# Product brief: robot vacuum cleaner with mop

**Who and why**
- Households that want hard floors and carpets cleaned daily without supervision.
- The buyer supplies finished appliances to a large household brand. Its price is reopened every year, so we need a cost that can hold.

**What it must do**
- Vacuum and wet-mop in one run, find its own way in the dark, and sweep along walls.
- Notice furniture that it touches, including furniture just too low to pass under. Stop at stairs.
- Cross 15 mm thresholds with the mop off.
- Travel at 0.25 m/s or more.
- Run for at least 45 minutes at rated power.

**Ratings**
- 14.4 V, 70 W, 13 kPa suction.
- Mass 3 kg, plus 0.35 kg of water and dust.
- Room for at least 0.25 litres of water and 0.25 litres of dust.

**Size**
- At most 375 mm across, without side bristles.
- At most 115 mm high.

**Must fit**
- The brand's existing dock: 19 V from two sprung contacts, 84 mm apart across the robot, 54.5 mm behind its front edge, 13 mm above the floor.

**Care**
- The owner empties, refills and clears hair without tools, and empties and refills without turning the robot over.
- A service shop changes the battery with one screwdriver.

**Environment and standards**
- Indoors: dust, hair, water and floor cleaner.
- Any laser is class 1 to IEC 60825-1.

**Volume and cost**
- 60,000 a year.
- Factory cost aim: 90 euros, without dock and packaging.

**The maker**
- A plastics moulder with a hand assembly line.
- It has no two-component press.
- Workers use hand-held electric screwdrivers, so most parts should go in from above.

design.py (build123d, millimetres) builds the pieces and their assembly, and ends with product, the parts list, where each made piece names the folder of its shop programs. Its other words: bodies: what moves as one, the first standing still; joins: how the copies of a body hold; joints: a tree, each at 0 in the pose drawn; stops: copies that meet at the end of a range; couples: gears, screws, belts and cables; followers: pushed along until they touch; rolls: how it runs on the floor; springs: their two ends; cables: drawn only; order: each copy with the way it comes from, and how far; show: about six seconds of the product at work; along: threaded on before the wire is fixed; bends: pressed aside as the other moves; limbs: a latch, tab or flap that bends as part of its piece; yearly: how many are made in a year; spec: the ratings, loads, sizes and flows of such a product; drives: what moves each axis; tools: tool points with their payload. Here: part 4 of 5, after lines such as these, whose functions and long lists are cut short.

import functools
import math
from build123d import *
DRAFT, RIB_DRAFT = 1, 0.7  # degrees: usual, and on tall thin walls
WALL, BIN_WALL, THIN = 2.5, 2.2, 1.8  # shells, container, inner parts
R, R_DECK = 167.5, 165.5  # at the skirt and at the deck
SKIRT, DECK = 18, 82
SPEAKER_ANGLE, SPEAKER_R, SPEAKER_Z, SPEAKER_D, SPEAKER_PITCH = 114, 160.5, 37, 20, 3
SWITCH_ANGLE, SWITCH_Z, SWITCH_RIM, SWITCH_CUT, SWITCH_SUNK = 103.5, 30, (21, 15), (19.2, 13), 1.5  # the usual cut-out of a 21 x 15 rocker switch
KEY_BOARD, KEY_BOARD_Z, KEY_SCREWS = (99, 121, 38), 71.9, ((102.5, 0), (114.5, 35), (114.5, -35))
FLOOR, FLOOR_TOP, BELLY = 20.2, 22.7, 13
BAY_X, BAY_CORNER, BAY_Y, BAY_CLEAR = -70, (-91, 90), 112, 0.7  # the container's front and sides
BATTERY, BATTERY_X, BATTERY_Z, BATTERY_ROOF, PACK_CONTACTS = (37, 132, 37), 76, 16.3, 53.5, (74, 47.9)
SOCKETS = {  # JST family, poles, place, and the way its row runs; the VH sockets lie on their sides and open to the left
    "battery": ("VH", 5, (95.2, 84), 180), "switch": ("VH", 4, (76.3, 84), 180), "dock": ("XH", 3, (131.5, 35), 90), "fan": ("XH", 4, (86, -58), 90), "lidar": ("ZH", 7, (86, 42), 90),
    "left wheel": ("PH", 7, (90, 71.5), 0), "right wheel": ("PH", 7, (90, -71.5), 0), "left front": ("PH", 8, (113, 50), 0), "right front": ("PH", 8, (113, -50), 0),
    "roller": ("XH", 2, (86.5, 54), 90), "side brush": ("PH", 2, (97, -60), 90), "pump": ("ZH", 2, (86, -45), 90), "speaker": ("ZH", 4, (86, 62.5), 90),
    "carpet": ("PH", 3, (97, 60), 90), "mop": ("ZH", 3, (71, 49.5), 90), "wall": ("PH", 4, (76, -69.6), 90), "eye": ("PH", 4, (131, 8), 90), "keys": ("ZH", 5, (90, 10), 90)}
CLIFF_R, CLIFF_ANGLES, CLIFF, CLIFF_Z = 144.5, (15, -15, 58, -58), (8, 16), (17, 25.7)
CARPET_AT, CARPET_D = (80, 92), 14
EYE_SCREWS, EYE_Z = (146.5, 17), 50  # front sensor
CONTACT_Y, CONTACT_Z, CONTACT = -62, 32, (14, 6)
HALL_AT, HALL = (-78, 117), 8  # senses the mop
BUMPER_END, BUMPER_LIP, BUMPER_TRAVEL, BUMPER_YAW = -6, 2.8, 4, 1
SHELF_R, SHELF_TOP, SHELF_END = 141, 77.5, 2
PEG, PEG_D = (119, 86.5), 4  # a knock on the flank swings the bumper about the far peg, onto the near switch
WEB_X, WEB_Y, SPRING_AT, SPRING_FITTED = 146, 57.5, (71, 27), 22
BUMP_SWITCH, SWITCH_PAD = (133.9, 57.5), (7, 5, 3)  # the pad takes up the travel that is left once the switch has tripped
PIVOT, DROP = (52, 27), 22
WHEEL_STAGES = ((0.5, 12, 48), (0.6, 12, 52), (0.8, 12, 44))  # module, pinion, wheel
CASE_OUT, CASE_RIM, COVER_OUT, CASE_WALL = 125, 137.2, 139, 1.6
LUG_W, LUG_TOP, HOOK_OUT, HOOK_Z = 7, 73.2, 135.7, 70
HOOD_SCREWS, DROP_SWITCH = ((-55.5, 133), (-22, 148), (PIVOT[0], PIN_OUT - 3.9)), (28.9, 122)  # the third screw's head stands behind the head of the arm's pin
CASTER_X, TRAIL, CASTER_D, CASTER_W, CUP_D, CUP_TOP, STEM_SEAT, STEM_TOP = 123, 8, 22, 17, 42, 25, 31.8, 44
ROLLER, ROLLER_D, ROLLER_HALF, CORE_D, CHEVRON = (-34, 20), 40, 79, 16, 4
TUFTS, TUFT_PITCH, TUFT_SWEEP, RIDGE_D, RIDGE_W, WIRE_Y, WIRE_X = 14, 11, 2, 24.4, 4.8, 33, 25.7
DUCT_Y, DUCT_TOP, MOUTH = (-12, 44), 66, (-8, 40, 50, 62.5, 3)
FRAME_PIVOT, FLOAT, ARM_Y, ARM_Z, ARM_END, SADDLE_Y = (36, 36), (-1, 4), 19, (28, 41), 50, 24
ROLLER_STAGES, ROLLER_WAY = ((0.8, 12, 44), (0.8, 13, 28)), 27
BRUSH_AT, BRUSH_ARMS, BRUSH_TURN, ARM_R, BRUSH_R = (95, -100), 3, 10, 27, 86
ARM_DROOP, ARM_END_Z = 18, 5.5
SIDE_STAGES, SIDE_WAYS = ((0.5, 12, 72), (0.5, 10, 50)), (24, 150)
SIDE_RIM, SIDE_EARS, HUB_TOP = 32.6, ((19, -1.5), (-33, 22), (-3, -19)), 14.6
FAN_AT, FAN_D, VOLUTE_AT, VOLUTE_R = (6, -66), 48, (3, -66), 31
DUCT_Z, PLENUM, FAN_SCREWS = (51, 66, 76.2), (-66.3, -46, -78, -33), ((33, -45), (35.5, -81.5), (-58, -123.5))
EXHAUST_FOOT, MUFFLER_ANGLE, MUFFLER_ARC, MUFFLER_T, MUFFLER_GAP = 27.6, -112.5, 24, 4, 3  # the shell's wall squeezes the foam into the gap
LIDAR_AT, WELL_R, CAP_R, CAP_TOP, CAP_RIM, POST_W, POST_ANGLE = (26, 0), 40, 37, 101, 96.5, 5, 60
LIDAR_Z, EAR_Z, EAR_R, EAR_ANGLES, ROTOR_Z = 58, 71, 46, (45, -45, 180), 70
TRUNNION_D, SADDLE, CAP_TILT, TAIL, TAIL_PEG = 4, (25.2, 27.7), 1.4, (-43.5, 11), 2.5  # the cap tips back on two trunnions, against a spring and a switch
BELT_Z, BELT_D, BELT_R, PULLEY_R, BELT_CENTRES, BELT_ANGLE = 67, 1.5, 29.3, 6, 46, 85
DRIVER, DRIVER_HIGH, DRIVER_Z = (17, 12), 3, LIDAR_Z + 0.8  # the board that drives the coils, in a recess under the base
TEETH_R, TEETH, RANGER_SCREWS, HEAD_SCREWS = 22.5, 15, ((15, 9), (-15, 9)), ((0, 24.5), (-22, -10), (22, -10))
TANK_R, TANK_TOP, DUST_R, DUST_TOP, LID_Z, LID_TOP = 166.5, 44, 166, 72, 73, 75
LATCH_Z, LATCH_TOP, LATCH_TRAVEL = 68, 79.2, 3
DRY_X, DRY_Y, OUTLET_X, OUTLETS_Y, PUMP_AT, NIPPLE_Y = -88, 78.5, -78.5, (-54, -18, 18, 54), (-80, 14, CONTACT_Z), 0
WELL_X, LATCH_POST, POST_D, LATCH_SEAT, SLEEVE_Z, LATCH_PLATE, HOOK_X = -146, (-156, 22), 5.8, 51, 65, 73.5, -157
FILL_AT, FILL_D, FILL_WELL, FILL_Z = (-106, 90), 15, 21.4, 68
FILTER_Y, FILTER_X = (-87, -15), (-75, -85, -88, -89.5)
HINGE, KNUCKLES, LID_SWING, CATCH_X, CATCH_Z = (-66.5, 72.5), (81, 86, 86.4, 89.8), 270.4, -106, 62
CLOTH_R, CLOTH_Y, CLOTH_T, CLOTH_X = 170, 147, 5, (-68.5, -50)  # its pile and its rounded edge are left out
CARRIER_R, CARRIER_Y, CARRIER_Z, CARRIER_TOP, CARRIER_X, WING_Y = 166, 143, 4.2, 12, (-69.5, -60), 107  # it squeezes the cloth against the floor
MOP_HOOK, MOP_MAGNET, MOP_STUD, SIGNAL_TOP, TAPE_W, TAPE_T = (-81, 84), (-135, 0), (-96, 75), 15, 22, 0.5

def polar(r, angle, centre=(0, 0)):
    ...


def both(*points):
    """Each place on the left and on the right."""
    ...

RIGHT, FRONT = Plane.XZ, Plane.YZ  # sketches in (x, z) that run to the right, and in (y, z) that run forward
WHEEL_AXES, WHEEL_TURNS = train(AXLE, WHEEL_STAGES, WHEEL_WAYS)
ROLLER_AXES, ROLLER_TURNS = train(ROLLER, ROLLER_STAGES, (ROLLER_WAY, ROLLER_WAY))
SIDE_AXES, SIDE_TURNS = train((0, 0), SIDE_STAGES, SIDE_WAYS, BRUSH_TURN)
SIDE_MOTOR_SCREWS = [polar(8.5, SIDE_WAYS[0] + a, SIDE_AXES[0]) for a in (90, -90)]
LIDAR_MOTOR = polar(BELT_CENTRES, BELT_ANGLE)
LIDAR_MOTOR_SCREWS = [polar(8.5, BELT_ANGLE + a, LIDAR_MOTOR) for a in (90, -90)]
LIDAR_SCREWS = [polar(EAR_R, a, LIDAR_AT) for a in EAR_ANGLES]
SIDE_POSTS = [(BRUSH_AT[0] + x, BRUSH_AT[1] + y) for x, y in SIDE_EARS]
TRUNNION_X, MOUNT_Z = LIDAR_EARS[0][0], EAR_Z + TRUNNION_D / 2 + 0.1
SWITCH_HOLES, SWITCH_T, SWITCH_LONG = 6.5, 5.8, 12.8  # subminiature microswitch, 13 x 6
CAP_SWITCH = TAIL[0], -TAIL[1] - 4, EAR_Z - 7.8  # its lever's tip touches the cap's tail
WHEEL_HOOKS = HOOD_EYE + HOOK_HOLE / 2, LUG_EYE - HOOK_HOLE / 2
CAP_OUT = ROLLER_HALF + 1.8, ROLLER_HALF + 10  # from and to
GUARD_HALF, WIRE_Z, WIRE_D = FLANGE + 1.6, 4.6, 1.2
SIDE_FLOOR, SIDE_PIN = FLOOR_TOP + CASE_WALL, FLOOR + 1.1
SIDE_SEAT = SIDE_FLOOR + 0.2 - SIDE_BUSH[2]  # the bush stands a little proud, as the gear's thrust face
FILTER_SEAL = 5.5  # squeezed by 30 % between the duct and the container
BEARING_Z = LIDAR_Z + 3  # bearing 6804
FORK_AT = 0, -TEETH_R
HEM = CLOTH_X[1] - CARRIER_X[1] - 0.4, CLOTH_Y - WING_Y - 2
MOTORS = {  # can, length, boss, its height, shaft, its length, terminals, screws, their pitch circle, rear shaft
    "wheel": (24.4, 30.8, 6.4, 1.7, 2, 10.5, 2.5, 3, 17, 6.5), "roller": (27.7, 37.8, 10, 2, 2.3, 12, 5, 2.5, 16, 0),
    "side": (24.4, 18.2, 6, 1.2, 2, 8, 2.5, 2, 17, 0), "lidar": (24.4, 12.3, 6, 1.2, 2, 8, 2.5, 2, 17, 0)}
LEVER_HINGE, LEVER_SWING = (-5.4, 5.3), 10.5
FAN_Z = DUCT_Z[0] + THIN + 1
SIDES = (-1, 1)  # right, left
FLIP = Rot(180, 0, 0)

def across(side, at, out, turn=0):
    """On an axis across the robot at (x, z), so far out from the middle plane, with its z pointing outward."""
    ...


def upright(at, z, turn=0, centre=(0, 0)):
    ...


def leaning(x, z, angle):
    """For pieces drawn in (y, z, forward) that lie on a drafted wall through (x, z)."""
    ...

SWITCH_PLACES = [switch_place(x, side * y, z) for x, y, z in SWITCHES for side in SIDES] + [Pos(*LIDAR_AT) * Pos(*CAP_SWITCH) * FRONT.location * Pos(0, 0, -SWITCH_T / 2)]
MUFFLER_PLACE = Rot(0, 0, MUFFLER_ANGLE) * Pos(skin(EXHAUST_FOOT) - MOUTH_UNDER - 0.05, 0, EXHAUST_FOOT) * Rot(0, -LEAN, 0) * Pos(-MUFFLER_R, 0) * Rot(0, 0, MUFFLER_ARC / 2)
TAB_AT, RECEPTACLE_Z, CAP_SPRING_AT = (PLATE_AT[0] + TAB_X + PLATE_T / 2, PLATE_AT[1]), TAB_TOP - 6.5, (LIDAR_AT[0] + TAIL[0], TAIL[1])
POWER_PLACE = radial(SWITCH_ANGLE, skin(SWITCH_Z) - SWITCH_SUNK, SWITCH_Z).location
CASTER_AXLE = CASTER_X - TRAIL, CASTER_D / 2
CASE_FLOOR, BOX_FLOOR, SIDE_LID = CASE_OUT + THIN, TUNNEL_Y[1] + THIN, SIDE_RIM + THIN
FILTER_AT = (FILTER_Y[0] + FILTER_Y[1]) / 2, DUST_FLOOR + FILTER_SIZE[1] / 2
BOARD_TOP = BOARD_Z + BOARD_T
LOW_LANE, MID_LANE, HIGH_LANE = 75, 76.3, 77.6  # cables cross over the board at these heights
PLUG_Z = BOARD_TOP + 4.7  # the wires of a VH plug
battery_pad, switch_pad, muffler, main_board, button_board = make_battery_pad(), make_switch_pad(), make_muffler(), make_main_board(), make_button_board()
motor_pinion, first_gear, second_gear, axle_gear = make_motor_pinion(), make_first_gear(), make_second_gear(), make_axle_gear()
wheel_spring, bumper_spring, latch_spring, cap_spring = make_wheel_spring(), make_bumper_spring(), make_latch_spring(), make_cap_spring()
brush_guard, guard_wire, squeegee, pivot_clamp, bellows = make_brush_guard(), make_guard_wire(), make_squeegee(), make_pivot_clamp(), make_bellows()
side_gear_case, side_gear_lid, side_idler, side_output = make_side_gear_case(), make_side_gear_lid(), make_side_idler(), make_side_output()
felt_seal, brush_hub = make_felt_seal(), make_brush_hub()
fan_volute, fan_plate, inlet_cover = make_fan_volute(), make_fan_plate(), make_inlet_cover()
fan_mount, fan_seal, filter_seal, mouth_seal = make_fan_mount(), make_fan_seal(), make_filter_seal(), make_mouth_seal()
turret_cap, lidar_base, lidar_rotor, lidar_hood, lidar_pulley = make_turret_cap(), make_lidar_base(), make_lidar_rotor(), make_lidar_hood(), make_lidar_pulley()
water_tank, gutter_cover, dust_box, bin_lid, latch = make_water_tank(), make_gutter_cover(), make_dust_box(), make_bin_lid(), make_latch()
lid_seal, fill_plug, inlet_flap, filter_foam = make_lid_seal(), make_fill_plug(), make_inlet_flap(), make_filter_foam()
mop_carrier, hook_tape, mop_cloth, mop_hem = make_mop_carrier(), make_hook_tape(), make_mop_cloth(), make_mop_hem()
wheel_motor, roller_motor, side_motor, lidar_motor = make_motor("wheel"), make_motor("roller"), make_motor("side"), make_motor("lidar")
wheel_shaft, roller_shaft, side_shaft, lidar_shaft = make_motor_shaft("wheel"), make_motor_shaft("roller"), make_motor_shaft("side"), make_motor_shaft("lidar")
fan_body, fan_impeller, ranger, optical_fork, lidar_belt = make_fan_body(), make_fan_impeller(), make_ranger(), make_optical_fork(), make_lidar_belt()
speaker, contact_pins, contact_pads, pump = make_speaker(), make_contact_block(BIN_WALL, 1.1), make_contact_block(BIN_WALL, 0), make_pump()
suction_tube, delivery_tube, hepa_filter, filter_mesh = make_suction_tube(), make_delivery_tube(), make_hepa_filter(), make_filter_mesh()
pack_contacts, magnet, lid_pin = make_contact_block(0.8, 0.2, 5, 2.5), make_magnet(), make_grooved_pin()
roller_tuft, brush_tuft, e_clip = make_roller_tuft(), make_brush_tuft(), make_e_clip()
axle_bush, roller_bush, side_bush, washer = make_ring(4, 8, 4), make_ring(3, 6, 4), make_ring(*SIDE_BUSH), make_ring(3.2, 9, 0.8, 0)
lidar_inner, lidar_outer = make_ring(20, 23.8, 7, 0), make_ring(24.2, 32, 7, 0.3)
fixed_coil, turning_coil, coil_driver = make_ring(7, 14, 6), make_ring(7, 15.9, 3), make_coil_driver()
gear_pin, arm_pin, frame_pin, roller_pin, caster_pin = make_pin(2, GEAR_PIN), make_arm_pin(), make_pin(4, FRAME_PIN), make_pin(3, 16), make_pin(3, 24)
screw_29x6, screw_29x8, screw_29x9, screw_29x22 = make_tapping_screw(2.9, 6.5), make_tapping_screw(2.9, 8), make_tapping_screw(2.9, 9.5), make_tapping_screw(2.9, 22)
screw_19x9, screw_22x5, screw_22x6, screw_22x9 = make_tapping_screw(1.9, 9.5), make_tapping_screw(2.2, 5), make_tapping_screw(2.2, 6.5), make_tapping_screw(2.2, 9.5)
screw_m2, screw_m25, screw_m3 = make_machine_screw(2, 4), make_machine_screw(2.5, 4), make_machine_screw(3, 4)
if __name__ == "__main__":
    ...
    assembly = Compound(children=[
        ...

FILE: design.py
        across(-1, ROLLER, CAP_OUT[0]) * roller_bush,  # Roller bush-1
        Pos() * brush_guard,  # Brush guard-1
        *[Pos(ROLLER[0], side * WIRE_Y, WIRE_Z) * guard_wire for side in SIDES],  # Guard wire
        Pos(ROLLER[0] - GUARD_HALF - 1, 0, 0) * FRONT.location * squeegee,  # Squeegee-1

        upright(BRUSH_AT, 0) * side_gear_case,  # Side gear case-1
        upright(BRUSH_AT, 0) * side_gear_lid,  # Side gear lid-1
        *[upright(at, SIDE_LID) * screw_29x9 for at in SIDE_POSTS],  # Side gearbox screw
        upright(SIDE_AXES[0], SIDE_LID, SIDE_WAYS[0] + 90, BRUSH_AT) * FLIP * side_motor,  # Side motor-1
        upright(SIDE_AXES[0], SIDE_LID, 0, BRUSH_AT) * FLIP * side_shaft,  # Side motor shaft-1
        *[upright(at, SIDE_RIM, 0, BRUSH_AT) * FLIP * screw_m2 for at in SIDE_MOTOR_SCREWS],  # Side motor screw
        upright(SIDE_AXES[0], SIDE_RIM - 0.3, SIDE_TURNS[0], BRUSH_AT) * FLIP * motor_pinion,  # Side pinion-1
        upright(SIDE_AXES[1], SIDE_PIN, 0, BRUSH_AT) * gear_pin,  # Side idler pin-1
        upright(SIDE_AXES[1], SIDE_RIM - 0.4, SIDE_TURNS[1], BRUSH_AT) * FLIP * side_idler,  # Side idler-1
        upright(BRUSH_AT, SIDE_SEAT) * side_bush,  # Side bush-1
        upright(BRUSH_AT, 0, BRUSH_TURN) * side_output,  # Side output-1
        upright(BRUSH_AT, HUB_TOP) * felt_seal,  # Felt seal-1
        upright(BRUSH_AT, 0, BRUSH_TURN) * brush_hub,  # Brush hub-1
        *[upright(BRUSH_AT, 0, BRUSH_TURN + k * 360 / BRUSH_ARMS) * brush_tuft for k in range(BRUSH_ARMS)],  # Brush tuft

        Pos() * fan_volute,  # Fan volute-1
        Pos() * fan_plate,  # Fan plate-1
        Pos() * inlet_cover,  # Inlet cover-1
        *[upright(at, DUCT_Z[1] + THIN) * screw_29x9 for at in FAN_SCREWS],  # Fan screw
        upright(FAN_AT, 0) * fan_mount,  # Fan mount-1
        upright(FAN_AT, FAN_Z) * fan_body,  # Fan motor-1
        upright(FAN_AT, FAN_Z) * fan_impeller,  # Fan impeller-1
        upright(FAN_AT, DUCT_Z[1] - 2) * fan_seal,  # Fan seal-1
        Pos(PLENUM[0] - FILTER_SEAL + 0.5, 0, 0) * FRONT.location * filter_seal,  # Filter seal-1
        MUFFLER_PLACE * muffler,  # Muffler-1

        upright(LIDAR_AT, 0) * turret_cap,  # Turret cap-1
        upright(LIDAR_AT, 0) * lidar_base,  # Lidar base-1

        *[upright(at, MOUNT_Z - 2) * FLIP * screw_29x8 for at in LIDAR_SCREWS],  # Lidar screw
        upright(CAP_SPRING_AT, LIDAR_Z + 2) * cap_spring,  # Cap spring-1
        upright(LIDAR_AT, BEARING_Z) * lidar_outer,  # Lidar bearing outer-1
        upright(LIDAR_AT, BEARING_Z) * lidar_inner,  # Lidar bearing inner-1
        upright(LIDAR_AT, LIDAR_Z + 2) * fixed_coil,  # Fixed coil-1
        upright(LIDAR_AT, DRIVER_Z) * coil_driver,  # Coil driver-1
        upright(LIDAR_AT, ROTOR_Z - 3) * turning_coil,  # Turning coil-1
        upright(LIDAR_AT, 0) * lidar_rotor,  # Lidar rotor-1
        upright(LIDAR_AT, 0) * lidar_hood,  # Lidar hood-1
        *[upright(at, ROTOR_Z, 0, LIDAR_AT) * FLIP * screw_22x6 for at in HEAD_SCREWS],  # Lidar hood screw
        upright(LIDAR_AT, ROTOR_Z + 7) * ranger,  # Ranger-1
        *[upright(at, ROTOR_Z + 8.6, 0, LIDAR_AT) * screw_22x6 for at in RANGER_SCREWS],  # Ranger screw
        upright(FORK_AT, ROTOR_Z, 0, LIDAR_AT) * optical_fork,  # Optical fork-1
        upright(LIDAR_MOTOR, LIDAR_Z, BELT_ANGLE + 90, LIDAR_AT) * lidar_motor,  # Lidar motor-1
        upright(LIDAR_MOTOR, LIDAR_Z, 0, LIDAR_AT) * lidar_shaft,  # Lidar motor shaft-1
        *[upright(at, LIDAR_Z + 2, 0, LIDAR_AT) * screw_m2 for at in LIDAR_MOTOR_SCREWS],  # Lidar motor screw
        upright(LIDAR_MOTOR, 0, 0, LIDAR_AT) * lidar_pulley,  # Lidar pulley-1
        upright(LIDAR_AT, BELT_Z, BELT_ANGLE) * lidar_belt,  # Lidar belt-1

        Pos() * water_tank,  # Water tank-1
        Pos() * gutter_cover,  # Gutter cover-1
        Pos(*PUMP_AT) * pump,  # Pump-1
        Pos() * suction_tube,  # Suction tube-1
        Pos() * delivery_tube,  # Delivery tube-1
        Pos(BAY_X - 0.2, CONTACT_Y, CONTACT_Z) * FRONT.location * contact_pads,  # Contact pads-1
        Pos() * dust_box,  # Dust box-1
        upright(FILL_AT, FILL_Z) * fill_plug,  # Fill plug-1
        leaning(BAY_X - BIN_WALL - 0.5, DUST_TOP, RIB_DRAFT) * inlet_flap,  # Inlet flap-1
        Pos(FILTER_X[1], *FILTER_AT) * FRONT.location * hepa_filter,  # HEPA filter-1
        Pos(FILTER_X[2], *FILTER_AT) * FRONT.location * filter_foam,  # Filter foam-1
        Pos(FILTER_X[3], *FILTER_AT) * FRONT.location * filter_mesh,  # Filter mesh-1
        Pos() * bin_lid,  # Bin lid-1
        Pos(0, 0, LID_Z - 1.5) * lid_seal,  # Lid seal-1
        *[across(side, HINGE, KNUCKLES[3] + 0.4) * lid_pin for side in SIDES],  # Lid pin
        Pos() * latch,  # Latch-1
        *[upright(at, LATCH_SEAT) * latch_spring for at in both(LATCH_POST)],  # Latch spring
        *[upright(at, LATCH_PLATE + 2.05) * washer for at in both(LATCH_POST)],  # Latch washer
        *[upright(at, LATCH_PLATE + 2.85) * screw_29x6 for at in both(LATCH_POST)],  # Latch screw
        Pos() * mop_carrier,  # Mop carrier-1
        *[upright(at, z) * magnet for at, z in ((MOP_MAGNET, SKIRT), (MOP_MAGNET, SKIRT - 3), (HALL_AT, SIGNAL_TOP - 3))],  # Mop magnet
        Pos(0, 0, CARRIER_Z) * hook_tape,  # Hook tape-1
        Pos() * mop_cloth,  # Mop cloth-1
        *[upright(at, CLOTH_T) * mop_hem for at in both((CLOTH_X[1] - HEM[0] / 2, (CLOTH_Y + WING_Y) / 2))],  # Mop hem
    ])


# ---------------------------------------------------------------- the product

WHITE, GREY, BLACK, NATURAL, SMOKED = "#f2f2f2 plastic", "#c9cbcd plastic", "#141416 plastic", "#ece8dc plastic", "#55585c plastic"
MADE = {  # material, finish
    ("PC-ABS", WHITE): ("Top shell", "Bumper", "Side frame", "Front frame", "Turret cap", "Button strip"),
    ("ABS", WHITE): ("Bumper strip", "Latch"),
    ("PC-ABS", GREY): ("Chassis", "Bottom cover"),
    ("ABS", GREY): ("Right wheel hood", "Left wheel hood", "Brush guard", "Roller cap", "Fan volute", "Fan plate", "Inlet cover"),
    ("ABS", BLACK): ("Wheel hub", "Roller core", "Roller plug", "Lidar rotor", "Lidar hood"),
    ("PA6-GF30", GREY): ("Brush frame", "Brush gear case", "Brush gear cover", "Side gear case", "Side gear lid", "Pivot clamp"),
    ("PA6-GF30", BLACK): ("Right gear case", "Right gear cover", "Left gear case", "Left gear cover", "Lidar base"),
    ("ABS", "#3c3e41 plastic"): ("Mop carrier",),
    ("PC", BLACK): ("Side window", "Front window"),
    ("ABS", SMOKED): ("Water tank", "Gutter cover", "Dust box", "Bin lid"),
    ("PC", "clear"): ("Cliff cover",),
    ("acetal (POM)", NATURAL): ("First gear", "Second gear", "Axle gear", "Brush idler", "Socket gear", "Side idler", "Side output", "Lidar pulley"),
    ("acetal (POM)", GREY): ("Caster cup",),
    ("PA6", NATURAL): ("Wheel pinion", "Side pinion", "Brush pinion"),
    ("PA6", BLACK): ("Caster roller",),
    ("TPU", WHITE): ("Brush hub",),
    ("TPU", "black rubber"): ("Tyre",),
    ("TPU", "#8c9094 rubber"): ("Roller blade",),
    ("rubber EPDM", "black rubber"): ("Bellows", "Fan mount", "Squeegee", "Inlet flap"),
    ("silicone", "#b9bcc0 rubber"): ("Fill plug",),
    ("foam", "#2a2a2a rubber"): ("Battery pad", "Switch pad", "Muffler", "Fan seal", "Filter seal", "Mouth seal", "Lid seal", "Filter foam"),
    ("felt", "#d8d4c8 fabric"): ("Felt seal",),
    ("fabric", "#8e9094 fabric"): ("Mop cloth", "Mop hem"),
    ("fabric", "#202022 fabric"): ("Hook tape",),
    ("cold-heading steel C10C", "nickel"): ("Axle", "Caster stem"),
    ("stainless steel 304", "stainless steel"): ("Guard wire",),
    ("spring steel", "steel"): ("Wheel spring", "Bumper spring", "Latch spring", "Cap spring"),
    ("brass C260", "nickel"): ("Charging plate",),
    ("FR4", "green"): ("Main board", "Button board"),
}
SHARED = {"Wheel pinion": "motor_pinion", "Side pinion": "motor_pinion"}
STANDARD = {
    "TAPPING 2.9x9.5": ("Shell screw", "Cover screw", "Clamp screw", "Brush cover screw", "Side gearbox screw", "Fan screw", "Front sensor screw", "Hood screw"),
    "TAPPING 2.9x8": ("Main board screw", "Lidar screw"),
    "TAPPING 2.9x6.5": ("Latch screw",),
    "TAPPING 2.9x22": ("Brush gearbox screw",),
    "TAPPING 2.2x9.5": ("Gear case screw",),
    "TAPPING 2.2x6.5": ("Button board screw", "Side window screw", "Strip screw", "Lidar hood screw", "Ranger screw"),
    "TAPPING 2.2x5": ("Plate screw",),
    "TAPPING 1.9x9.5": ("Switch screw",),
    # The motors' screws come with a patch of thread lock, which is not drawn
    "ISO7045 M3x4": ("Wheel motor screw",),
    "ISO7045 M2.5x4": ("Roller motor screw",),
    "ISO7045 M2x4": ("Side motor screw", "Lidar motor screw"),
    "ISO2338 2x16": ("Gear pin", "Brush idler pin", "Side idler pin"),
    "ISO2338 4x55": ("Frame pin",), "DIN6799 3.2": ("Caster clip",), "MAGNET 6x3": ("Mop magnet",),
    "BEARING 6800": ("Socket bearing outer", "Socket bearing inner"),
    "BEARING 6804": ("Lidar bearing outer", "Lidar bearing inner"),
}


def unit(name, material, finish, **grams):
    """The pieces of something that is bought as one, each with its mass."""
    return {piece.replace("_", " "): {"bought": name, "material": material, "finish": finish, "grams": mass} for piece, mass in grams.items()}


pieces = {name: {"folder": SHARED.get(name, name.lower().replace(" ", "_")), "material": material, "finish": finish} for (material, finish), names in MADE.items() for name in names}
pieces |= {name: {"bought": standard} for standard, names in STANDARD.items() for name in names}
for bought in (
    # Knurls and ridges on shafts and pins bite 0.1 deep into the plastic; they are drawn plain
    unit("flat-head steel pin 3 x 50, knurled under the head", "steel", "steel", Arm_pin=2.9),
    unit("steel pin 3 x 24, one end knurled", "steel", "steel", Caster_pin=1.3),
    unit("steel pin 3 x 16, one end knurled", "steel", "steel", Roller_pin=0.9),
    unit("grooved pin 2 x 8, round head, steel, ISO 8746", "mild steel", "zinc steel", Lid_pin=0.25),
    unit("large or penny washer ISO7093 M3, 9 x 0.8, zinc steel", "mild steel", "zinc steel", Latch_washer=0.35),
    unit("brushed DC motor RK-370 with knurled shaft and rear shaft, 12 V, 6000 rpm", "steel", "zinc steel", Wheel_motor=54, Wheel_motor_shaft=1.2),
    unit("brushed DC motor RS-385 with knurled shaft, 12 V, 9500 rpm", "steel", "zinc steel", Roller_motor=75, Roller_motor_shaft=0.5),
    unit("brushed DC motor RF-310 with knurled shaft, 12 V, 6000 rpm", "steel", "zinc steel", Side_motor=30, Side_motor_shaft=0.3),
    unit("brushed DC motor RF-300 with knurled shaft, 6 V, 5000 rpm", "steel", "zinc steel", Lidar_motor=22, Lidar_motor_shaft=0.3),
    unit("brushless DC motor with suction impeller and driver, 14.4 V, 40 W, 60000 rpm", "steel", BLACK, Fan_motor=125, Fan_impeller=15),
    unit("diaphragm water pump, 5 V, 0.5 W", "ABS", NATURAL, Pump=9),
    unit("lithium-ion pack 4S2P of 18650 cells, 14.4 V, 5200 mAh, 15 A, with protection board, thermistor and contact pads", "lithium-ion cells", "#2f6fb5 plastic", Battery=410),
    unit("lever microswitch, D2F size, 3 A", "PBT-GF30", BLACK, Microswitch=0.6, Microswitch_lever=0.1),
    unit("snap-in rocker switch 21 x 15, cut-out 19.2 x 13, flat rocker, solder lugs, 12 A", "PA6", WHITE, Power_switch=3, Power_rocker=1),
    unit("tactile key switch PTS645, 5 high, SMD", "PA6", BLACK, Key_switch=0.3),
    unit("voice speaker 20 mm, 8 ohm, 1 W", "steel", BLACK, Speaker=3),
    unit("Hall encoder board for a 370 motor, 3.3 V", "FR4", "green", Encoder_board=2),
    unit("ferrite encoder magnet 13 x 3, 12 poles", "ferrite", BLACK, Encoder_disc=1.5),
    unit("infrared cliff sensor, 3.3 V", "ABS", BLACK, Cliff_sensor=1.5),
    unit("time-of-flight wall sensor module, 3.3 V", "FR4", BLACK, Wall_sensor=2),
    unit("line-laser obstacle sensor module with dock receivers, 3.3 V", "ABS", BLACK, Front_sensor=14),
    unit("ultrasonic carpet sensor 14 mm, 3.3 V", "ABS", BLACK, Carpet_sensor=3),
    unit("laser triangulation ranging module with rectifier and regulator for a pick-up coil, class 1, 5 V", "ABS", BLACK, Ranger=18),
    unit("slotted optical switch, 3 mm gap", "PC", BLACK, Optical_fork=0.5),
    unit("inductive power transmitter module 17 x 12 with data receiver, 5 V, 3.3 V serial output", "FR4", "green", Coil_driver=1),
    unit("inductive power coil with data photodiode, 14 mm, 5 V", "copper", "copper", Fixed_coil=3),
    unit("inductive pick-up coil with data LED, 16 mm, 5 V", "copper", "copper", Turning_coil=2),
    unit("round drive belt 1.5 mm, endless, 200 long", "rubber NBR", "black rubber", Lidar_belt=0.5),
    unit("spring-pin connector, 2 poles, 2 A", "PBT-GF30", BLACK, Contact_pins=1),
    unit("spring-pin battery connector, 5 poles, 7 A each", "PBT-GF30", BLACK, Pack_contacts=1.5),
    unit("contact pad connector, 2 poles, 2 A", "PBT-GF30", BLACK, Contact_pads=1),
    unit("silicone tube 2 x 4, 100 mm", "silicone", NATURAL, Suction_tube=1.1),
    unit("silicone tube 2 x 4, 20 mm", "silicone", NATURAL, Delivery_tube=0.2),
    unit("pleated HEPA filter E11, 72 x 26 x 10", "paper", "#f4f4f0 plastic", HEPA_filter=8),
    unit("framed nylon mesh pre-filter, 72 x 26", "PA6", GREY, Filter_mesh=2),
    unit("Hall switch module 8 x 8, 3.3 V", "FR4", "green", Mop_sensor=0.5),
    unit("insulated blade receptacle 2.8 x 0.5", "brass", "#c0281e plastic", Blade_receptacle=0.4),
    unit("tuft of nylon bristles 0.15, 2.5 x 12", "PA6", "#d9dadc plastic", Roller_tuft=0.05),
    unit("tuft of nylon bristles 0.2, 3 x 67", "PA6", "#d9dadc plastic", Brush_tuft=0.3),
    unit("sintered bronze bush 4 x 8 x 4", "sintered bronze", "bronze", Axle_bush=1),
    unit("sintered bronze bush 3 x 6 x 4", "sintered bronze", "bronze", Roller_bush=0.6),
    unit("sintered bronze bush 7 x 10 x 8", "sintered bronze", "bronze", Side_bush=2.2),
):
    pieces |= bought
for kind, (*_, thread, circle, _) in MOTORS.items():
    pieces[f"{kind.capitalize()} motor"]["threads"] = [{"male": False, "d": thread, "pitch": {2: 0.4, 2.5: 0.45, 3: 0.5}[thread], "from": [x, 0, 0], "to": [x, 0, -3]} for x in (circle / 2, -circle / 2)]
for name in ("Roller tuft", "Brush tuft"):
    pieces[name]["flexible"] = True
for name in ("Suction tube", "Delivery tube"):
    pieces[name]["tube"] = 4


def of(*names, copy=1):
    return [f"{name}-{copy}" for name in names]


def each(name, count, first=1):
    return [f"{name}-{k}" for k in range(first, first + count)]


def hinge(name, on, at, axis, **more):
    return {"name": name, "type": "hinge", "on": on, "moves": name, "at": list(at), "axis": axis, **more}


def slide(name, on, at, axis, travel, **more):
    return {"name": name, "type": "slide", "on": on, "moves": name, "at": list(at), "axis": axis, "range": [0, travel], **more}


def put(copies, way, travel, **more):
    return {"put": [copies] if isinstance(copies, str) else copies, "from": list(way), "travel": travel, **more}


def group(name, first, *steps):
    return {"group": name, "steps": [{"put": [first] if isinstance(first, str) else first}, *steps]}


def geared(shafts, stages, meshes):
    """The couples of a gear train, listed from its motor to its output."""
    return [{"follows": shafts[k], "drive": shafts[k + 1], "ratio": -wheel / pinion, "between": list(meshes[k:k + 2])} for k, (_, pinion, wheel) in enumerate(stages)]


UP, DOWN, AHEAD, BACK, LEFTWARD, RIGHTWARD = [0, 0, 1], [0, 0, -1], [1, 0, 0], [-1, 0, 0], [0, 1, 0], [0, -1, 0]
TUFT_COPIES = each("Roller tuft", 2 * TUFTS)
FLAP_SWING = 75  # the air lifts it

bodies = {
    "body": ["Chassis-1"],
    "bumper": of("Bumper", "Bumper strip", "Side frame", "Front frame", "Front window") + each("Strip screw", 6) + each("Switch pad", 2),
    "caster": of("Caster cup", "Caster stem", "Caster clip", "Caster pin"),
    "caster roller": of("Caster roller"),
    "brush frame": of("Brush frame", "Frame pin", "Bellows", "Brush gear case", "Brush gear cover", "Brush cover screw", "Roller motor", "Brush idler pin", "Socket bearing outer",
                      "Roller cap", "Roller bush", "Brush guard", "Squeegee") + each("Brush gearbox screw", 2) + each("Roller motor screw", 2) + each("Guard wire", 2),
    "roller": of("Roller core", "Roller plug", "Roller pin", "Socket gear", "Socket bearing inner") + each("Roller blade", 2) + TUFT_COPIES,
    "brush idler": of("Brush idler"),
    "roller motor": of("Roller motor shaft", "Brush pinion"),
    "side brush": of("Side output", "Felt seal", "Brush hub") + each("Brush tuft", BRUSH_ARMS),
    "side idler": of("Side idler"),
    "side motor": of("Side motor shaft", "Side pinion"),
    "fan": of("Fan impeller"),
    "lidar": of("Lidar rotor", "Lidar hood", "Lidar bearing inner", "Turning coil", "Ranger", "Optical fork") + each("Lidar hood screw", 3) + each("Ranger screw", 2),
    "lidar motor": of("Lidar motor shaft", "Lidar pulley"),
    "turret": of("Turret cap"),
    "turret switch": of("Microswitch lever", copy=5),
    "power": of("Power rocker"),
    "container": of("Water tank", "Gutter cover", "Pump", "Suction tube", "Delivery tube", "Contact pads", "Dust box", "Fill plug", "Inlet flap", "HEPA filter", "Filter foam", "Filter mesh",
                    "Mop carrier", "Hook tape", "Mop cloth") + each("Mop magnet", 3) + [copy for name in ("Lid pin", "Latch spring", "Latch washer", "Latch screw", "Mop hem") for copy in each(name, 2)],
    "latch": of("Latch"),
    "lid": of("Bin lid", "Lid seal"),
}
joints = [
    {"name": "bumper", "type": "turn-slide", "on": "body", "moves": "bumper", "at": [PEG[0], 0, SHELF_TOP], "axis": BACK, "about": UP,
     "range": {"slide": [0, BUMPER_TRAVEL], "turn": [-BUMPER_YAW, BUMPER_YAW]}, "after": {"bumper.slide": PEG[1] * math.sin(math.radians(BUMPER_YAW))}},
    hinge("caster", "body", (CASTER_X, 0, STEM_SEAT), UP),
    hinge("caster roller", "caster", (CASTER_AXLE[0], 0, CASTER_AXLE[1]), LEFTWARD),
    hinge("brush frame", "body", (FRAME_PIVOT[0], 0, FRAME_PIVOT[1]), LEFTWARD, range=list(FLOAT), holds_by="load", lifted=True),  # the floor carries it
    *[hinge(name, "brush frame", (x, BOX_FLOOR, z), RIGHTWARD) for name, (x, z) in zip(("roller motor", "brush idler", "roller"), ROLLER_AXES)],
    *[hinge(name, "body", (BRUSH_AT[0] + x, BRUSH_AT[1] + y, SIDE_FLOOR), UP) for name, (x, y) in zip(("side motor", "side idler", "side brush"), SIDE_AXES)],
    hinge("fan", "body", (*FAN_AT, FAN_Z), UP),
    hinge("lidar", "body", (*LIDAR_AT, BEARING_Z), UP),
    hinge("lidar motor", "body", (*polar(BELT_CENTRES, BELT_ANGLE, LIDAR_AT), LIDAR_Z), UP),
    hinge("turret", "body", (LIDAR_AT[0] + TRUNNION_X, 0, EAR_Z), RIGHTWARD, range=[0, CAP_TILT]),
    hinge("turret switch", "body", (SWITCH_PLACES[4] * Pos(*LEVER_HINGE, SWITCH_T / 2)).position, BACK, range=[0, LEVER_SWING]),
    hinge("power", "body", (POWER_PLACE * Pos(0, 0, -1.5)).position, UP, range=[0, 12], holds_by=of("Power rocker", "Power switch")),
    slide("latch", "container", (LATCH_POST[0], 0, LATCH_PLATE), DOWN, LATCH_TRAVEL),
    slide("container", "body", (BAY_X, 0, SKIRT), BACK, 200, after={"latch": LATCH_TRAVEL}, comes_out=True),
    hinge("lid", "container", (HINGE[0], 0, HINGE[1]), LEFTWARD, range=[0, LID_SWING], after={"latch": LATCH_TRAVEL, "container": 200, "right catch": 6, "left catch": 6}, holds_by="hand", lifted=True),
]
limbs = [{"name": f"{hand} catch", "of": "Bin lid-1", "box": [[CATCH_X - 5, min(side * BAY_Y, side * R), CATCH_Z - 4], [CATCH_X + 5, max(side * BAY_Y, side * R), LID_Z - 0.5]],
          "at": [CATCH_X, side * (BAY_Y + 1.9), LID_Z], "axis": [side, 0, 0], "range": [0, 6]} for hand, side in zip(("right", "left"), SIDES)]
limbs.append({"name": "flap", "of": "Inlet flap-1", "box": [[MOUTH[0] - 2, MOUTH[2] - 2, -1], [MOUTH[1] + 2, MOUTH[3] + 1, 1]],
              "at": [BAY_X - BIN_WALL - 0.4, 0, MOUTH[3] + 1], "axis": LEFTWARD, "range": [0, FLAP_SWING]})
stops = [
    *[{"joint": "bumper.slide", "at": at, "between": of("Bumper", "Chassis")} for at in (0, BUMPER_TRAVEL)],
    *[{"joint": "brush frame", "at": at, "between": of("Brush frame", "Chassis")} for at in FLOAT],
    {"joint": "turret", "at": 0, "between": of("Turret cap", "Top shell")},
    {"joint": "turret", "at": CAP_TILT, "between": of("Turret cap", "Lidar base")},
    {"joint": "latch", "at": 0, "between": of("Latch", "Latch washer")},
    {"joint": "latch", "at": LATCH_TRAVEL, "between": of("Latch", "Dust box")},
    {"joint": "lid", "at": LID_SWING, "between": of("Bin lid", "Mop carrier")},
]
couples = [
    *geared(("roller motor", "brush idler", "roller"), ROLLER_STAGES, of("Brush pinion", "Brush idler", "Socket gear")),
    *geared(("side motor", "side idler", "side brush"), SIDE_STAGES, of("Side pinion", "Side idler", "Side output")),
    {"follows": "lidar motor", "drive": "lidar", "between": of("Lidar pulley", "Lidar rotor"), "belt": "Lidar belt-1"},
]
drives = [
    {"joint": "roller", "by": of("Roller motor", "Roller motor shaft"), "rated": 0.05, "peak": 0.1, "speed": 1100 * 6},
    {"joint": "side brush", "by": of("Side motor", "Side motor shaft"), "rated": 0.03, "peak": 0.06, "speed": 180 * 6},
    {"joint": "lidar", "by": of("Lidar motor", "Lidar motor shaft"), "rated": 0.002, "peak": 0.006, "speed": 300 * 6},
    {"joint": "fan", "by": of("Fan motor", "Fan impeller"), "rated": 0.005, "peak": 0.007, "speed": 60000 * 6},
]
springs = [
    *[{"copy": f"Bumper spring-{n}", "from": ["body", [WEB_X - SPRING_FITTED, side * SPRING_AT[0], SPRING_AT[1]]], "to": ["bumper", [WEB_X, side * SPRING_AT[0], SPRING_AT[1]]]} for n, side in enumerate(SIDES, 1)],
    *[{"copy": f"Latch spring-{n}", "from": ["container", [*at, LATCH_SEAT]], "to": ["latch", [*at, SLEEVE_Z]]} for n, at in enumerate(both(LATCH_POST), 1)],
    {"copy": "Cap spring-1", "from": ["body", [*CAP_SPRING_AT, LIDAR_Z + 2]], "to": ["turret", [*CAP_SPRING_AT, EAR_Z]]},
]
joins = [  # welds are ultrasonic, and are drawn with their energy directors melted away
    [*of("Side frame", "Bumper"), "weld"], [*of("Front frame", "Bumper"), "weld"], [*of("Front window", "Front frame"), "glue"],
    *[[copy, "Button board-1", "solder"] for copy in each("Key switch", 2)],
    [*of("Battery pad", "Bottom cover"), "glue"], [*of("Power switch", "Top shell"), "snap"], [*of("Speaker", "Chassis"), "glue"], [*of("Muffler", "Fan volute"), "glue"],
    *[[copy, "Chassis-1", "weld"] for copy in each("Cliff cover", 4)], *[[copy, "Chassis-1", "glue"] for copy in of("Carpet sensor", "Mop sensor", "Contact pins", "Pack contacts", "Mouth seal")],
    *[[*of("Blade receptacle", "Charging plate", copy=n), "press"] for n in (1, 2)], ["Microswitch-5", "Lidar base-1", "glue"],
    *[[*of("Cliff sensor", "Cliff cover", copy=n), "glue"] for n in range(1, 5)], *[[copy, "Bumper-1", "glue"] for copy in each("Switch pad", 2)],
    [*of("Caster stem", "Caster cup"), "press"], [*of("Caster pin", "Caster cup"), "press"], [*of("Caster clip", "Caster stem"), "snap"],
    [*of("Bellows", "Brush frame"), "glue"],
    [*of("Frame pin", "Brush frame"), "press"], [*of("Brush idler pin", "Brush gear cover"), "press"],
    [*of("Socket bearing outer", "Brush gear case"), "glue"], [*of("Socket gear", "Socket bearing inner"), "press"], [*of("Brush pinion", "Roller motor shaft"), "press"],
    *[[copy, "Roller core-1", "glue"] for copy in each("Roller blade", 2)],
    *[[copy, "Roller core-1", "press"] for copy in TUFT_COPIES],  # each tuft, the side brush's too, is folded round a wire anchor that bites into its hole's wall
    [*of("Roller plug", "Roller core"), "weld"], [*of("Roller pin", "Roller plug"), "press"], [*of("Roller bush", "Roller cap"), "press"],
    [*of("Brush guard", "Brush frame"), "snap"], [*of("Squeegee", "Brush guard"), "glue"], *[[copy, "Brush guard-1", "glue"] for copy in each("Guard wire", 2)],
    [*of("Side pinion", "Side motor shaft"), "press"], [*of("Side idler pin", "Side gear case"), "press"], [*of("Side bush", "Side gear case"), "press"],
    [*of("Brush hub", "Side output"), "snap"], *[[copy, "Brush hub-1", "press"] for copy in each("Brush tuft", BRUSH_ARMS)],
    [*of("Inlet cover", "Fan plate"), "weld"], [*of("Fan seal", "Fan plate"), "glue"], [*of("Filter seal", "Fan volute"), "glue"], [*of("Fan motor", "Fan mount"), "press"],
    [*of("Lidar bearing outer", "Lidar base"), "glue"], [*of("Lidar rotor", "Lidar bearing inner"), "glue"], [*of("Fixed coil", "Lidar base"), "glue"],
    [*of("Coil driver", "Lidar base"), "glue"],
    [*of("Turning coil", "Lidar rotor"), "glue"], [*of("Optical fork", "Lidar rotor"), "glue"], [*of("Lidar pulley", "Lidar motor shaft"), "press"],
    [*of("Gutter cover", "Water tank"), "weld"], [*of("Dust box", "Water tank"), "weld"], [*of("Pump", "Gutter cover"), "glue"], [*of("Contact pads", "Water tank"), "glue"],
    [*of("Suction tube", "Pump"), "press"], [*of("Suction tube", "Water tank"), "press"], [*of("Delivery tube", "Pump"), "press"], [*of("Delivery tube", "Gutter cover"), "press"],
    [*of("Fill plug", "Dust box"), "snap"], [*of("Inlet flap", "Dust box"), "glue"], [*of("Lid seal", "Bin lid"), "glue"], *[[copy, "Dust box-1", "press"] for copy in each("Lid pin", 2)],
    [*of("Mop carrier", "Water tank"), "snap"], [*of("Hook tape", "Mop carrier"), "glue"],
    ["Mop magnet-1", "Water tank-1", "glue"], *[[copy, "Mop carrier-1", "glue"] for copy in each("Mop magnet", 2, 2)], [*each("Mop magnet", 2), "magnet"],
    *[[copy, "Mop cloth-1", "sew"] for copy in each("Mop hem", 2)],
    [*of("Hook tape", "Mop cloth"), "sew"],
]
# The smooth presses (bushes, gear pins, frame pin, socket gear) only locate: each of these pieces is shut in at both ends.
# The barbs of guard and mop are ramped, so that each comes off with a pull of about 20 N on one edge.
followers, modules = [{"joint": "turret switch", "between": ["Microswitch lever-5", "Turret cap-1"], "toward": -1}], []

for n, (hand, side) in enumerate(zip(("right", "left"), SIDES), 1):
    arm, shafts = f"{hand} arm", [f"{hand} {name}" for name in ("motor", "first gear", "second gear", "wheel")]
    case, cover, hood = of(*[f"{hand.capitalize()} {name}" for name in ("gear case", "gear cover", "wheel hood")])
    bushes, pins, motor_screws, case_screws = each("Axle bush", 2, 2 * n - 1), each("Gear pin", 2, 2 * n - 1), each("Wheel motor screw", 2, 2 * n - 1), each("Gear case screw", 3, 3 * n - 2)
    one = lambda *names: of(*names, copy=n)
    outside, inside = [0, side, 0], [0, -side, 0]
    bodies |= {arm: [case, cover, *bushes, *pins, *motor_screws, *case_screws, *one("Wheel motor", "Encoder board")],
               shafts[0]: one("Wheel motor shaft", "Wheel pinion", "Encoder disc"), shafts[1]: one("First gear"), shafts[2]: one("Second gear"),
               shafts[3]: one("Tyre", "Wheel hub", "Axle", "Axle gear")}
    joints += [hinge(arm, "body", (PIVOT[0], side * CASE_OUT, PIVOT[1]), RIGHTWARD, range=[0, DROP], lifted=True),
               *[hinge(name, arm, (x, side * CASE_OUT, z), LEFTWARD) for name, (x, z) in zip(shafts, WHEEL_AXES)]]
    stops += [{"joint": arm, "at": at, "between": [case, hood]} for at in (0, DROP)]
    couples += geared(shafts, WHEEL_STAGES, one("Wheel pinion", "First gear", "Second gear", "Axle gear"))
    drives.append({"joint": shafts[3], "by": one("Wheel motor", "Wheel motor shaft"), "rated": 0.14, "peak": 0.5, "speed": 82 * 6})
    springs.append({"copy": f"Wheel spring-{n}", "from": ["body", [WHEEL_HOOKS[0], side * HOOK_OUT, HOOK_Z]], "to": [arm, [WHEEL_HOOKS[1], side * HOOK_OUT, HOOK_Z]]})
    for name, number, pressed_by in ((f"{hand} drop switch", n, case), (f"{hand} bump switch", n + 2, f"Switch pad-{n}")):
        place = SWITCH_PLACES[number - 1]
        bodies[name] = of("Microswitch lever", copy=number)
        joints.append(hinge(name, "body", (place * Pos(*LEVER_HINGE, SWITCH_T / 2)).position, [0, 0, side], range=[0, LEVER_SWING]))
        followers.append({"joint": name, "between": [*bodies[name], pressed_by], "toward": -1})
    joins += [[copy, other, "press"] for copy, other in ((bushes[0], case), (bushes[1], cover), (pins[0], case), (pins[1], case), (*one("Arm pin"), hood),
                                                         one("Wheel pinion", "Wheel motor shaft"), one("Axle gear", "Axle"), one("Wheel hub", "Axle"))]
    joins += [[*one("Tyre", "Wheel hub"), "overmould"], [*one("Encoder board", "Wheel motor"), "solder"], [*one("Encoder disc", "Wheel motor shaft"), "glue"]]
    modules += [
        group(f"{hand} axle", one("Axle"), put(one("Axle gear"), outside, 15)),
        group(f"{hand} cover", cover, put(bushes[1], inside, 10)),
        group(f"{hand} tyred hub", one("Wheel hub"), {"put": one("Tyre"), "in_place": "poured"}),  # injected round the hub in its mould
        group(f"{hand} module", case, put([bushes[0], *pins], outside, 20), put(one("Wheel motor", "Wheel motor shaft"), inside, 20), put(motor_screws, outside, 20),
              put(one("Wheel pinion"), outside, 15), put(one("Encoder board"), inside, 10), put(one("Encoder disc"), inside, 10), put(f"@{hand} axle", outside, 35),
              put(one("First gear"), outside, 15), put(one("Second gear"), outside, 15), put(f"@{hand} cover", outside, 10), put(case_screws, outside, 15),
              put(f"@{hand} tyred hub", inside, 40), put(hood, UP, 60), put(one("Arm pin"), inside, 55), put(one("Microswitch", "Microswitch lever"), UP, 10),
              put(one("Switch screw"), UP, 15), put(one("Wheel spring"), UP, 15)),
    ]

order = [
    *modules,
    group("side sensor", "Side window-1", put("Wall sensor-1", LEFTWARD, 10)),
    group("caster", "Caster cup-1", put("Caster stem-1", UP, 15), put("Caster roller-1", DOWN, 25), put("Caster pin-1", LEFTWARD, 40)),
    group("brush lid", "Brush gear cover-1", put("Brush idler pin-1", RIGHTWARD, 10)),
    group("brush gearbox", "Brush gear case-1", put(of("Socket bearing outer", "Socket bearing inner"), LEFTWARD, 20),
          put(of("Roller motor", "Roller motor shaft"), RIGHTWARD, 20), put(each("Roller motor screw", 2), LEFTWARD, 20), put("Socket gear-1", LEFTWARD, 20),
          put("Brush idler-1", LEFTWARD, 15), put("Brush pinion-1", LEFTWARD, 10), put("@brush lid", LEFTWARD, 20), put("Brush cover screw-1", LEFTWARD, 15)),
    group("brush unit", "Brush frame-1", put("@brush gearbox", LEFTWARD, 50), put(each("Brush gearbox screw", 2), LEFTWARD, 25), put("Frame pin-1", RIGHTWARD, 60), put("Bellows-1", BACK, 10)),
    group("roller end", "Roller cap-1", put("Roller bush-1", LEFTWARD, 10)),
    group("roller", "Roller core-1", put("Roller blade-1", UP, 10), put("Roller blade-2", DOWN, 10), put(TUFT_COPIES[:TUFTS], AHEAD, 10), put(TUFT_COPIES[TUFTS:], BACK, 10),
          put("Roller plug-1", RIGHTWARD, 15), put("Roller pin-1", RIGHTWARD, 15), put("@roller end", RIGHTWARD, 15)),
    group("guard", "Brush guard-1", put(each("Guard wire", 2), DOWN, 10), put("Squeegee-1", BACK, 10)),
    group("side lid", "Side gear lid-1", put(of("Side motor", "Side motor shaft"), UP, 15), put(each("Side motor screw", 2), DOWN, 10), put("Side pinion-1", DOWN, 10)),
    group("side gearbox", "Side gear case-1", put(of("Side idler pin", "Side bush"), UP, 15), put("Side output-1", UP, 30), put("Side idler-1", UP, 15), put("@side lid", UP, 15)),
    group("side brush", "Brush hub-1", *[put(copy, (Rot(0, 0, BRUSH_TURN + k * 360 / BRUSH_ARMS) * Rot(0, ARM_DROOP, 0) * Pos(1, 0, 0)).position, 12) for k, copy in enumerate(each("Brush tuft", BRUSH_ARMS))]),
    group("fan", of("Fan motor", "Fan impeller"), put("Fan mount-1", DOWN, 25)),
    group("fan lid", "Fan plate-1", put("Inlet cover-1", UP, 10), put("Fan seal-1", DOWN, 10)),
    group("fan duct", "Fan volute-1", put("@fan", UP, 40), put("@fan lid", UP, 10), put("Filter seal-1", BACK, 10), put("Muffler-1", (*polar(1, MUFFLER_ANGLE), 0), 10)),
    group("lidar head", "Lidar rotor-1", put("Turning coil-1", DOWN, 15), put("Optical fork-1", UP, 15), put("Ranger-1", UP, 10), put(each("Ranger screw", 2), UP, 20),
          put("Lidar hood-1", UP, 25), put(each("Lidar hood screw", 3), DOWN, 15)),
    group("lidar", "Lidar base-1", put(of("Lidar bearing outer", "Lidar bearing inner"), UP, 15), put("Fixed coil-1", UP, 15), put("Coil driver-1", DOWN, 10),
          put(of("Lidar motor", "Lidar motor shaft"), DOWN, 15), put(each("Lidar motor screw", 2), UP, 15),
          put("Lidar pulley-1", UP, 15), put(of("Microswitch", "Microswitch lever", copy=5), UP, 15), put("Cap spring-1", UP, 15),
          put("@lidar head", UP, 15), {"put": ["Lidar belt-1"], "in_place": "wound"}),  # stretched by 7 % over both pulleys
    group("keys", "Button board-1", put(each("Key switch", 2), UP, 10)),
    group("top", "Top shell-1", put("Turret cap-1", DOWN, 35), put("@lidar", DOWN, 45), put(each("Lidar screw", 3), DOWN, 25), put("Button strip-1", DOWN, 15), put("@keys", DOWN, 15),
          put(each("Button board screw", 3), DOWN, 15), put(of("Power switch", "Power rocker"), (*polar(1, SWITCH_ANGLE), 0), 20)),
    group("front glass", "Front frame-1", put("Front window-1", BACK, 10)),
    group("bumper", "Bumper-1", put("@front glass", BACK, 15), put("Side frame-1", LEFTWARD, 15), put(each("Switch pad", 2), BACK, 10)),
    group("cover", "Bottom cover-1", put("Battery pad-1", UP, 10)),
    group("lid", "Bin lid-1", put("Lid seal-1", DOWN, 15)),
    group("container", "Water tank-1", put("Mop magnet-1", DOWN, 10), put("Gutter cover-1", UP, 25), {"put": ["Contact pads-1"], "path": [[-3, 0, 0], [0, 0, 20]]}, put("Pump-1", UP, 25),
          {"put": of("Suction tube", "Delivery tube"), "in_place": "threaded"}, put("Dust box-1", UP, 15), {"put": ["Inlet flap-1"], "path": [[-3, 0, 0], [0, 0, 30]]},
          put("HEPA filter-1", UP, 30), put("Filter mesh-1", UP, 30), put("Filter foam-1", UP, 30), put("Fill plug-1", UP, 10), put(each("Latch spring", 2), UP, 25), put("Latch-1", UP, 15),
          put(each("Latch washer", 2), UP, 10), put(each("Latch screw", 2), UP, 15), put("@lid", UP, 15), put("Lid pin-1", RIGHTWARD, 15), put("Lid pin-2", LEFTWARD, 15)),
    group("cloth", "Mop cloth-1", put(each("Mop hem", 2), UP, 10)),
    group("mop", "Mop carrier-1", put(each("Mop magnet", 2, 2), UP, 10), put("Hook tape-1", DOWN, 10), put("@cloth", DOWN, 15)),
    {"put": ["Chassis-1"]},
    put("@caster", DOWN, 30), put("Caster clip-1", BACK, 8),
    put(each("Charging plate", 2), DOWN, 15), put(each("Plate screw", 4), DOWN, 15), put(each("Blade receptacle", 2), UP, 15), put("Mouth seal-1", BACK, 10),
    put(each("Cliff cover", 4) + of("Carpet sensor", "Mop sensor", "Pack contacts"), UP, 15), put(each("Cliff sensor", 4), UP, 15), put("Contact pins-1", AHEAD, 10), put("Speaker-1", UP, 25),
    put(of("Microswitch", "Microswitch lever", copy=3), UP, 15), put(of("Microswitch", "Microswitch lever", copy=4), UP, 15), put(each("Switch screw", 2, 3), UP, 15),
    put("@brush unit", UP, 70), put(each("Pivot clamp", 2), UP, 10), put(each("Clamp screw", 4), UP, 15),
    put("@right module", UP, 80), put("@left module", UP, 80), put(each("Hood screw", 6), UP, 15), put("@side sensor", RIGHTWARD, 15), put(each("Side window screw", 2), RIGHTWARD, 15),
    put("@side gearbox", UP, 30), put(each("Side gearbox screw", 3), UP, 15), put("@fan duct", UP, 45), put(each("Fan screw", 3), UP, 15),
    put("Front sensor-1", UP, 25), put(each("Front sensor screw", 2), UP, 25), put("Main board-1", UP, 20), put(each("Main board screw", 5), UP, 15),
    put(each("Bumper spring", 2), UP, 15), {"put": ["@bumper"], "path": [[0, 0, 3], [180, 0, 0]]}, put("Bumper strip-1", DOWN, 10), put(each("Strip screw", 6), DOWN, 15),
    put("@container", BACK, 130), put("@top", UP, 70), put(each("Shell screw", 8), DOWN, 60),
    put("Battery-1", DOWN, 45), put("@cover", DOWN, 15), put(each("Cover screw", 4), DOWN, 20),
    {"put": ["@roller"], "path": [[0, -6.5, 0], [0, 0, -45]]}, put("@guard", DOWN, 25),
    put("Felt seal-1", DOWN, 10), put("@side brush", DOWN, 10),
    put("@mop", DOWN, 25),
]


def lead(d, colour, *corners, on="body", riding=0):
    """A cable in straight runs with round corners. It starts on the body named, which carries so many of its points."""
    points = [Vector(corner) for corner in corners]
    ways = [(b - a).normalized() for a, b in zip(points, points[1:])]
    through = [(points[0], ways[0])]
    for corner, before, after in zip(points[1:], ways, ways[1:]):
        back = 3.3 * d * math.tan(math.radians(before.get_angle(after)) / 2)
        through += [(corner - before * back, before), (corner + after * back, after)]
    through.append((points[-1], ways[-1]))
    return {"d": d, "finish": f"{colour} rubber", "through": [[on if k < riding else "body", list(at), list(way)] for k, (at, way) in enumerate(through)]}


def ribbon(d, colours, row, *corners, **more):
    """Wires that run side by side. row: the angle in plan of the line on which they end."""
    points = [Vector(corner) for corner in corners[::-1]]
    ways = [(b - a).normalized() for a, b in zip(points, points[1:])]
    side = Vector(*polar(d + 0.12, row))
    steps = [side]
    for before, after in zip(ways, ways[1:]):
        steps.append(side - before * side.dot(after) / (1 + before.dot(after)))
        side = steps[-1] - after * steps[-1].dot(after)
    return [lead(d, colour, *[at + step * (k - (len(colours) - 1) / 2) for at, step in zip(points, [*steps, side])][::-1], **more) for k, colour in enumerate(colours)]


def plug(name, along=0, z=LOW_LANE):
    """The last corner of a cable, and its end in a socket of the main board, so far along the socket's row."""
    _, _, at, turn = SOCKETS[name]
    return (*polar(along, turn, at), z), (*polar(along, turn, at), BOARD_TOP)


def harness(d, colours, socket, *corners, along=0, **more):
    """Wires from a part to its socket; they cross the board at the height of their last corner."""
    return ribbon(d, colours, SOCKETS[socket][3], *corners, *plug(socket, along, corners[-1][2]), **more)

def side_plug(name, along, out):
    """The same for a socket that lies on its side: the cable comes from so far out on the left."""
    x, y = SOCKETS[name][2]
    return (x + along, out, PLUG_Z), (x + along, y + 2, PLUG_Z)


def rise(x, y, z, to=LOW_LANE):
    return (x, y, z), (x, y, to)


# Supply: the pack gives 14.4 V, 15 A through its protection board, two 7 A poles each way with AWG 20 wires ("battery"), the 12 A fuse and the 12 A power switch ("switch").
#   All drives at their peak take 9.6 A, and 10.5 A with the low rails.
#   The plates bring 19 V ("dock") to a BQ24610, which charges by itself at 1 A to 16.8 V, watches the pack's thermistor, wakes a flat pack and reports "docked" and "charging".
#   A small regulator feeds controller and keys with 3.3 V, 50 mA at all times. For standby the controller turns the rest off: a step-down converter for 5 V, 2 A
#   (lidar, pump, amplifier, gate driver), and behind it a regulator for 3.3 V, 0.8 A (navigation module with Wi-Fi, gyroscope, sensors).
# Wheel motors, 1.5 A peak: a DRV8870 bridge each; encoders and drop switches: controller inputs ("left wheel", "right wheel").
# Roller motor, 3 A peak, and side motor, 0.8 A peak: a low-side MOSFET with a flyback diode each, and a shunt by which the controller finds a jam ("roller", "side brush").
# Fan, 2.8 A: its own driver, with PWM and speed lines ("fan"). Pump, 5 V: a MOSFET, through the spring pins ("pump"); its winding tells the controller that the container is in.
# Lidar motor, 5 V: a MOSFET; coil driver: 5 V, 0.2 A and the serial line; turret switch: a controller input ("lidar").
#   The driver feeds the fixed coil with alternating current, and the ranger rectifies what the turning coil picks up, for itself and the fork.
# Cliff sensors and bumper switches: controller inputs ("left front", "right front"). Wall sensor: I2C ("wall"). Mop sensor: an input ("mop").
# Front sensor: serial ("eye"). Carpet sensor: its echo line ("carpet"). Keys: inputs ("keys"). Speaker: amplifier ("speaker").
# There is no stop button: the power switch cuts all drives, and a dropped wheel stops both bridges. No cable leads to the bottom cover.
# The leads to the top shell have 100 mm of slack, so that it can be laid aside; they are drawn without it, and without their plugs
PAIR, SIGNAL, BUS = ("red", "black"), ("red", "yellow", "black"), ("red", "blue", "white", "black")
cables = [
    *ribbon(1.6, ("red", "red", "yellow", "black", "black"), 0, (*PACK_CONTACTS, 58.7), (SOCKETS["battery"][2][0], PACK_CONTACTS[1], 58.7), (SOCKETS["battery"][2][0], 108, 57), *side_plug("battery", 0, 108)),
    *ribbon(1.6, ("red", "red"), 0, *rise(-35.3, 147.1, SWITCH_Z + 1.5, HIGH_LANE), (-35.3, 112, HIGH_LANE), (26, 112, HIGH_LANE), (55, 112, PLUG_Z), *side_plug("switch", 4, 112)),
    *ribbon(1.6, ("brown", "brown"), 0, *rise(-42.1, 145.5, SWITCH_Z + 1.5, HIGH_LANE), (-42.1, 108, HIGH_LANE), (26, 108, HIGH_LANE), (55, 108, PLUG_Z), *side_plug("switch", -4, 108)),
    lead(1.2, "red", *rise(*TAB_AT, RECEPTACLE_Z + 13, 48), *rise(139.5, 37.5, 48), *plug("dock", 2.5)),
    lead(1.2, "black", *rise(*both(TAB_AT)[1], RECEPTACLE_Z + 13, 48), (133, -25, 48), (133, 25, 48), *rise(139.5, 32.5, 48), *plug("dock", -2.5)),
    *harness(0.8, SIGNAL, "mop", *rise(*HALL_AT, FLOOR_TOP + 5, HIGH_LANE), (-62, HALL_AT[1], HIGH_LANE), (-62, SOCKETS["mop"][2][1], HIGH_LANE)),
    *[lead(0.8, colour, *rise(LIDAR_AT[0] + CAP_SWITCH[0], CAP_SWITCH[1] - 5.08 * k, CAP_SWITCH[2] - 5, 54), (43 + k, 22 - k, 54), *rise(46.5 + k, 46.5 - 1.5 * k, 54), *plug("lidar", 4.5 - 1.5 * k))
      for k, colour in enumerate(("black", "yellow"))],
    *harness(1, PAIR, "speaker", (-63.7, 143, SPEAKER_Z), *rise(-60.5, 135.8, SPEAKER_Z), (-58, 62.5, LOW_LANE)),
    lead(1.4, "red", (9.5, 41.2, 42.1), (9.5, 34.5, 42.1), (46, 34.5, 42.1), *rise(46, 55.3, 42.1), *plug("roller", 1.25), on="brush frame", riding=3),
    lead(1.4, "black", (-8.3, 41.2, 33.1), (-8.3, 36, 33.1), (50, 36, 33.1), *rise(50, 52.7, 33.1), *plug("roller", -1.25), on="brush frame", riding=3),
    lead(1, "red", (30.8, 54.6, 43.2), (30.8, 54.6, 37.5), *rise(48.5, 43.4, 37.5), *plug("lidar", 1.5)),
    lead(1, "black", (29.2, 37.1, 43.2), (29.2, 37.1, 37.5), *rise(48.5, 41.8, 37.5), *plug("lidar", 0)),
    *ribbon(0.6, BUS, 90, *rise(*LIDAR_AT, DRIVER_Z, LIDAR_Z + 5)),
    *harness(0.8, SIGNAL, "lidar", (*LIDAR_AT, DRIVER_Z - DRIVER_HIGH), (*LIDAR_AT, 50), (46, 0, 50), *rise(51, 39.5, 50, LOW_LANE - 1), along=-3),
    *harness(0.8, SIGNAL, "carpet", *rise(*CARPET_AT, FLOOR_TOP + 2, 42), (104, 88, 42), *rise(112, 74.5, 42, HIGH_LANE), (100, 72, HIGH_LANE)),
    *harness(0.8, BUS, "eye", *rise(142, 8, EYE_Z + 16, LOW_LANE - 1)),
    *harness(0.8, BUS, "keys", (KEY_BOARD[0] + 1, SOCKETS["keys"][2][1], LOW_LANE)),
    *harness(1.2, BUS, "fan", (FAN_AT[0] + 15, FAN_AT[1], 38), *rise(48, -58, 38, HIGH_LANE)),
    *harness(1, PAIR, "pump", (-63.5, CONTACT_Y + 4.2, CONTACT_Z), *rise(-63.5, -27, CONTACT_Z, 54), (50, -27, 54), *rise(50, -45, 54)),
    lead(1.2, "red", *rise(93.2, -87.5, SIDE_LID + MOTORS["side"][1] + 2.5, HIGH_LANE), *plug("side brush", -1, HIGH_LANE)),
    lead(1.2, "black", *rise(109.2, -80.4, SIDE_LID + MOTORS["side"][1] + 2.5, HIGH_LANE), (105.2, -71, HIGH_LANE), (105.2, -59, HIGH_LANE), *plug("side brush", 1, HIGH_LANE)),
    *harness(0.8, BUS, "wall", (32, -146.4, 50), (37, -144.5, 50), *rise(67, -144.4, 50, 59), *rise(67, -104, 59, HIGH_LANE), (67, -69.6, HIGH_LANE)),
    *ribbon(1, PAIR, 0, (-75, CONTACT_Y + 4.2, CONTACT_Z), (-75, -45, CONTACT_Z), (-76, -20, 41), (-76, PUMP_AT[1] + 42, 41), (-76, PUMP_AT[1] + 42, PUMP_AT[2]), (-77.5, PUMP_AT[1] + 34, PUMP_AT[2]), on="container", riding=99),
    *ribbon(0.6, BUS, 90, *rise(LIDAR_AT[0] + 4.6, 0, ROTOR_Z, ROTOR_Z + 7), on="lidar", riding=99),
    *ribbon(0.8, SIGNAL, 0, *rise(LIDAR_AT[0], FORK_AT[1], ROTOR_Z + 3, 80), (LIDAR_AT[0], -12, 80), on="lidar", riding=99),
]
for hand, side, x, low in zip(("right", "left"), SIDES, (104, 111), (58, 50)):  # over the side brush's motor, and round the board's tab
    near, far = [polar(CLIFF_R, side * angle) for angle in CLIFF_ANGLES[::2]]
    for k, (colour, pole) in enumerate(zip(PAIR + SIGNAL, (-6, -4, 2, 4, 6))):  # motor and encoder: their leads turn forward at once, clear of the fan's post when the wheel drops
        z, up, lane, end = 40.5 + 1.1 * k, 56 - 1.2 * k, side * (80 + 1.2 * k), plug(f"{hand} wheel", pole)
        cables.append(lead(1, colour, (43.5, side * 89.2, z), (43.5, side * 85.8, z), (up, side * 85.8, z), (up, lane, LOW_LANE), (end[0][0], lane, LOW_LANE), *end, on=f"{hand} arm", riding=5))
    cables += [
        *harness(0.8, PAIR, f"{hand} wheel", (DROP_SWITCH[0] - 5, side * DROP_SWITCH[1], 67.4), (19, side * DROP_SWITCH[1], 67.4), (19, side * 108, 67.4), (19, side * 87, MID_LANE), (89, side * 87, MID_LANE), along=-1),
        *harness(0.8, SIGNAL, f"{hand} front", *rise(*far, CLIFF_Z[1] + 5, low), *rise(x, side * 90, low), (104.5, side * 76, LOW_LANE), (104.5, side * 59, LOW_LANE), along=-5),
        *harness(0.8, SIGNAL, f"{hand} front", *rise(*near, CLIFF_Z[1] + 5, 42), *rise(118, side * 62.6, 42), along=1),
        *harness(0.8, PAIR, f"{hand} front", (BUMP_SWITCH[0] - 5, side * 62.6, FLOOR_TOP + 2.9), *rise(121.5, side * 62.6, FLOOR_TOP + 2.9), along=6),
    ]
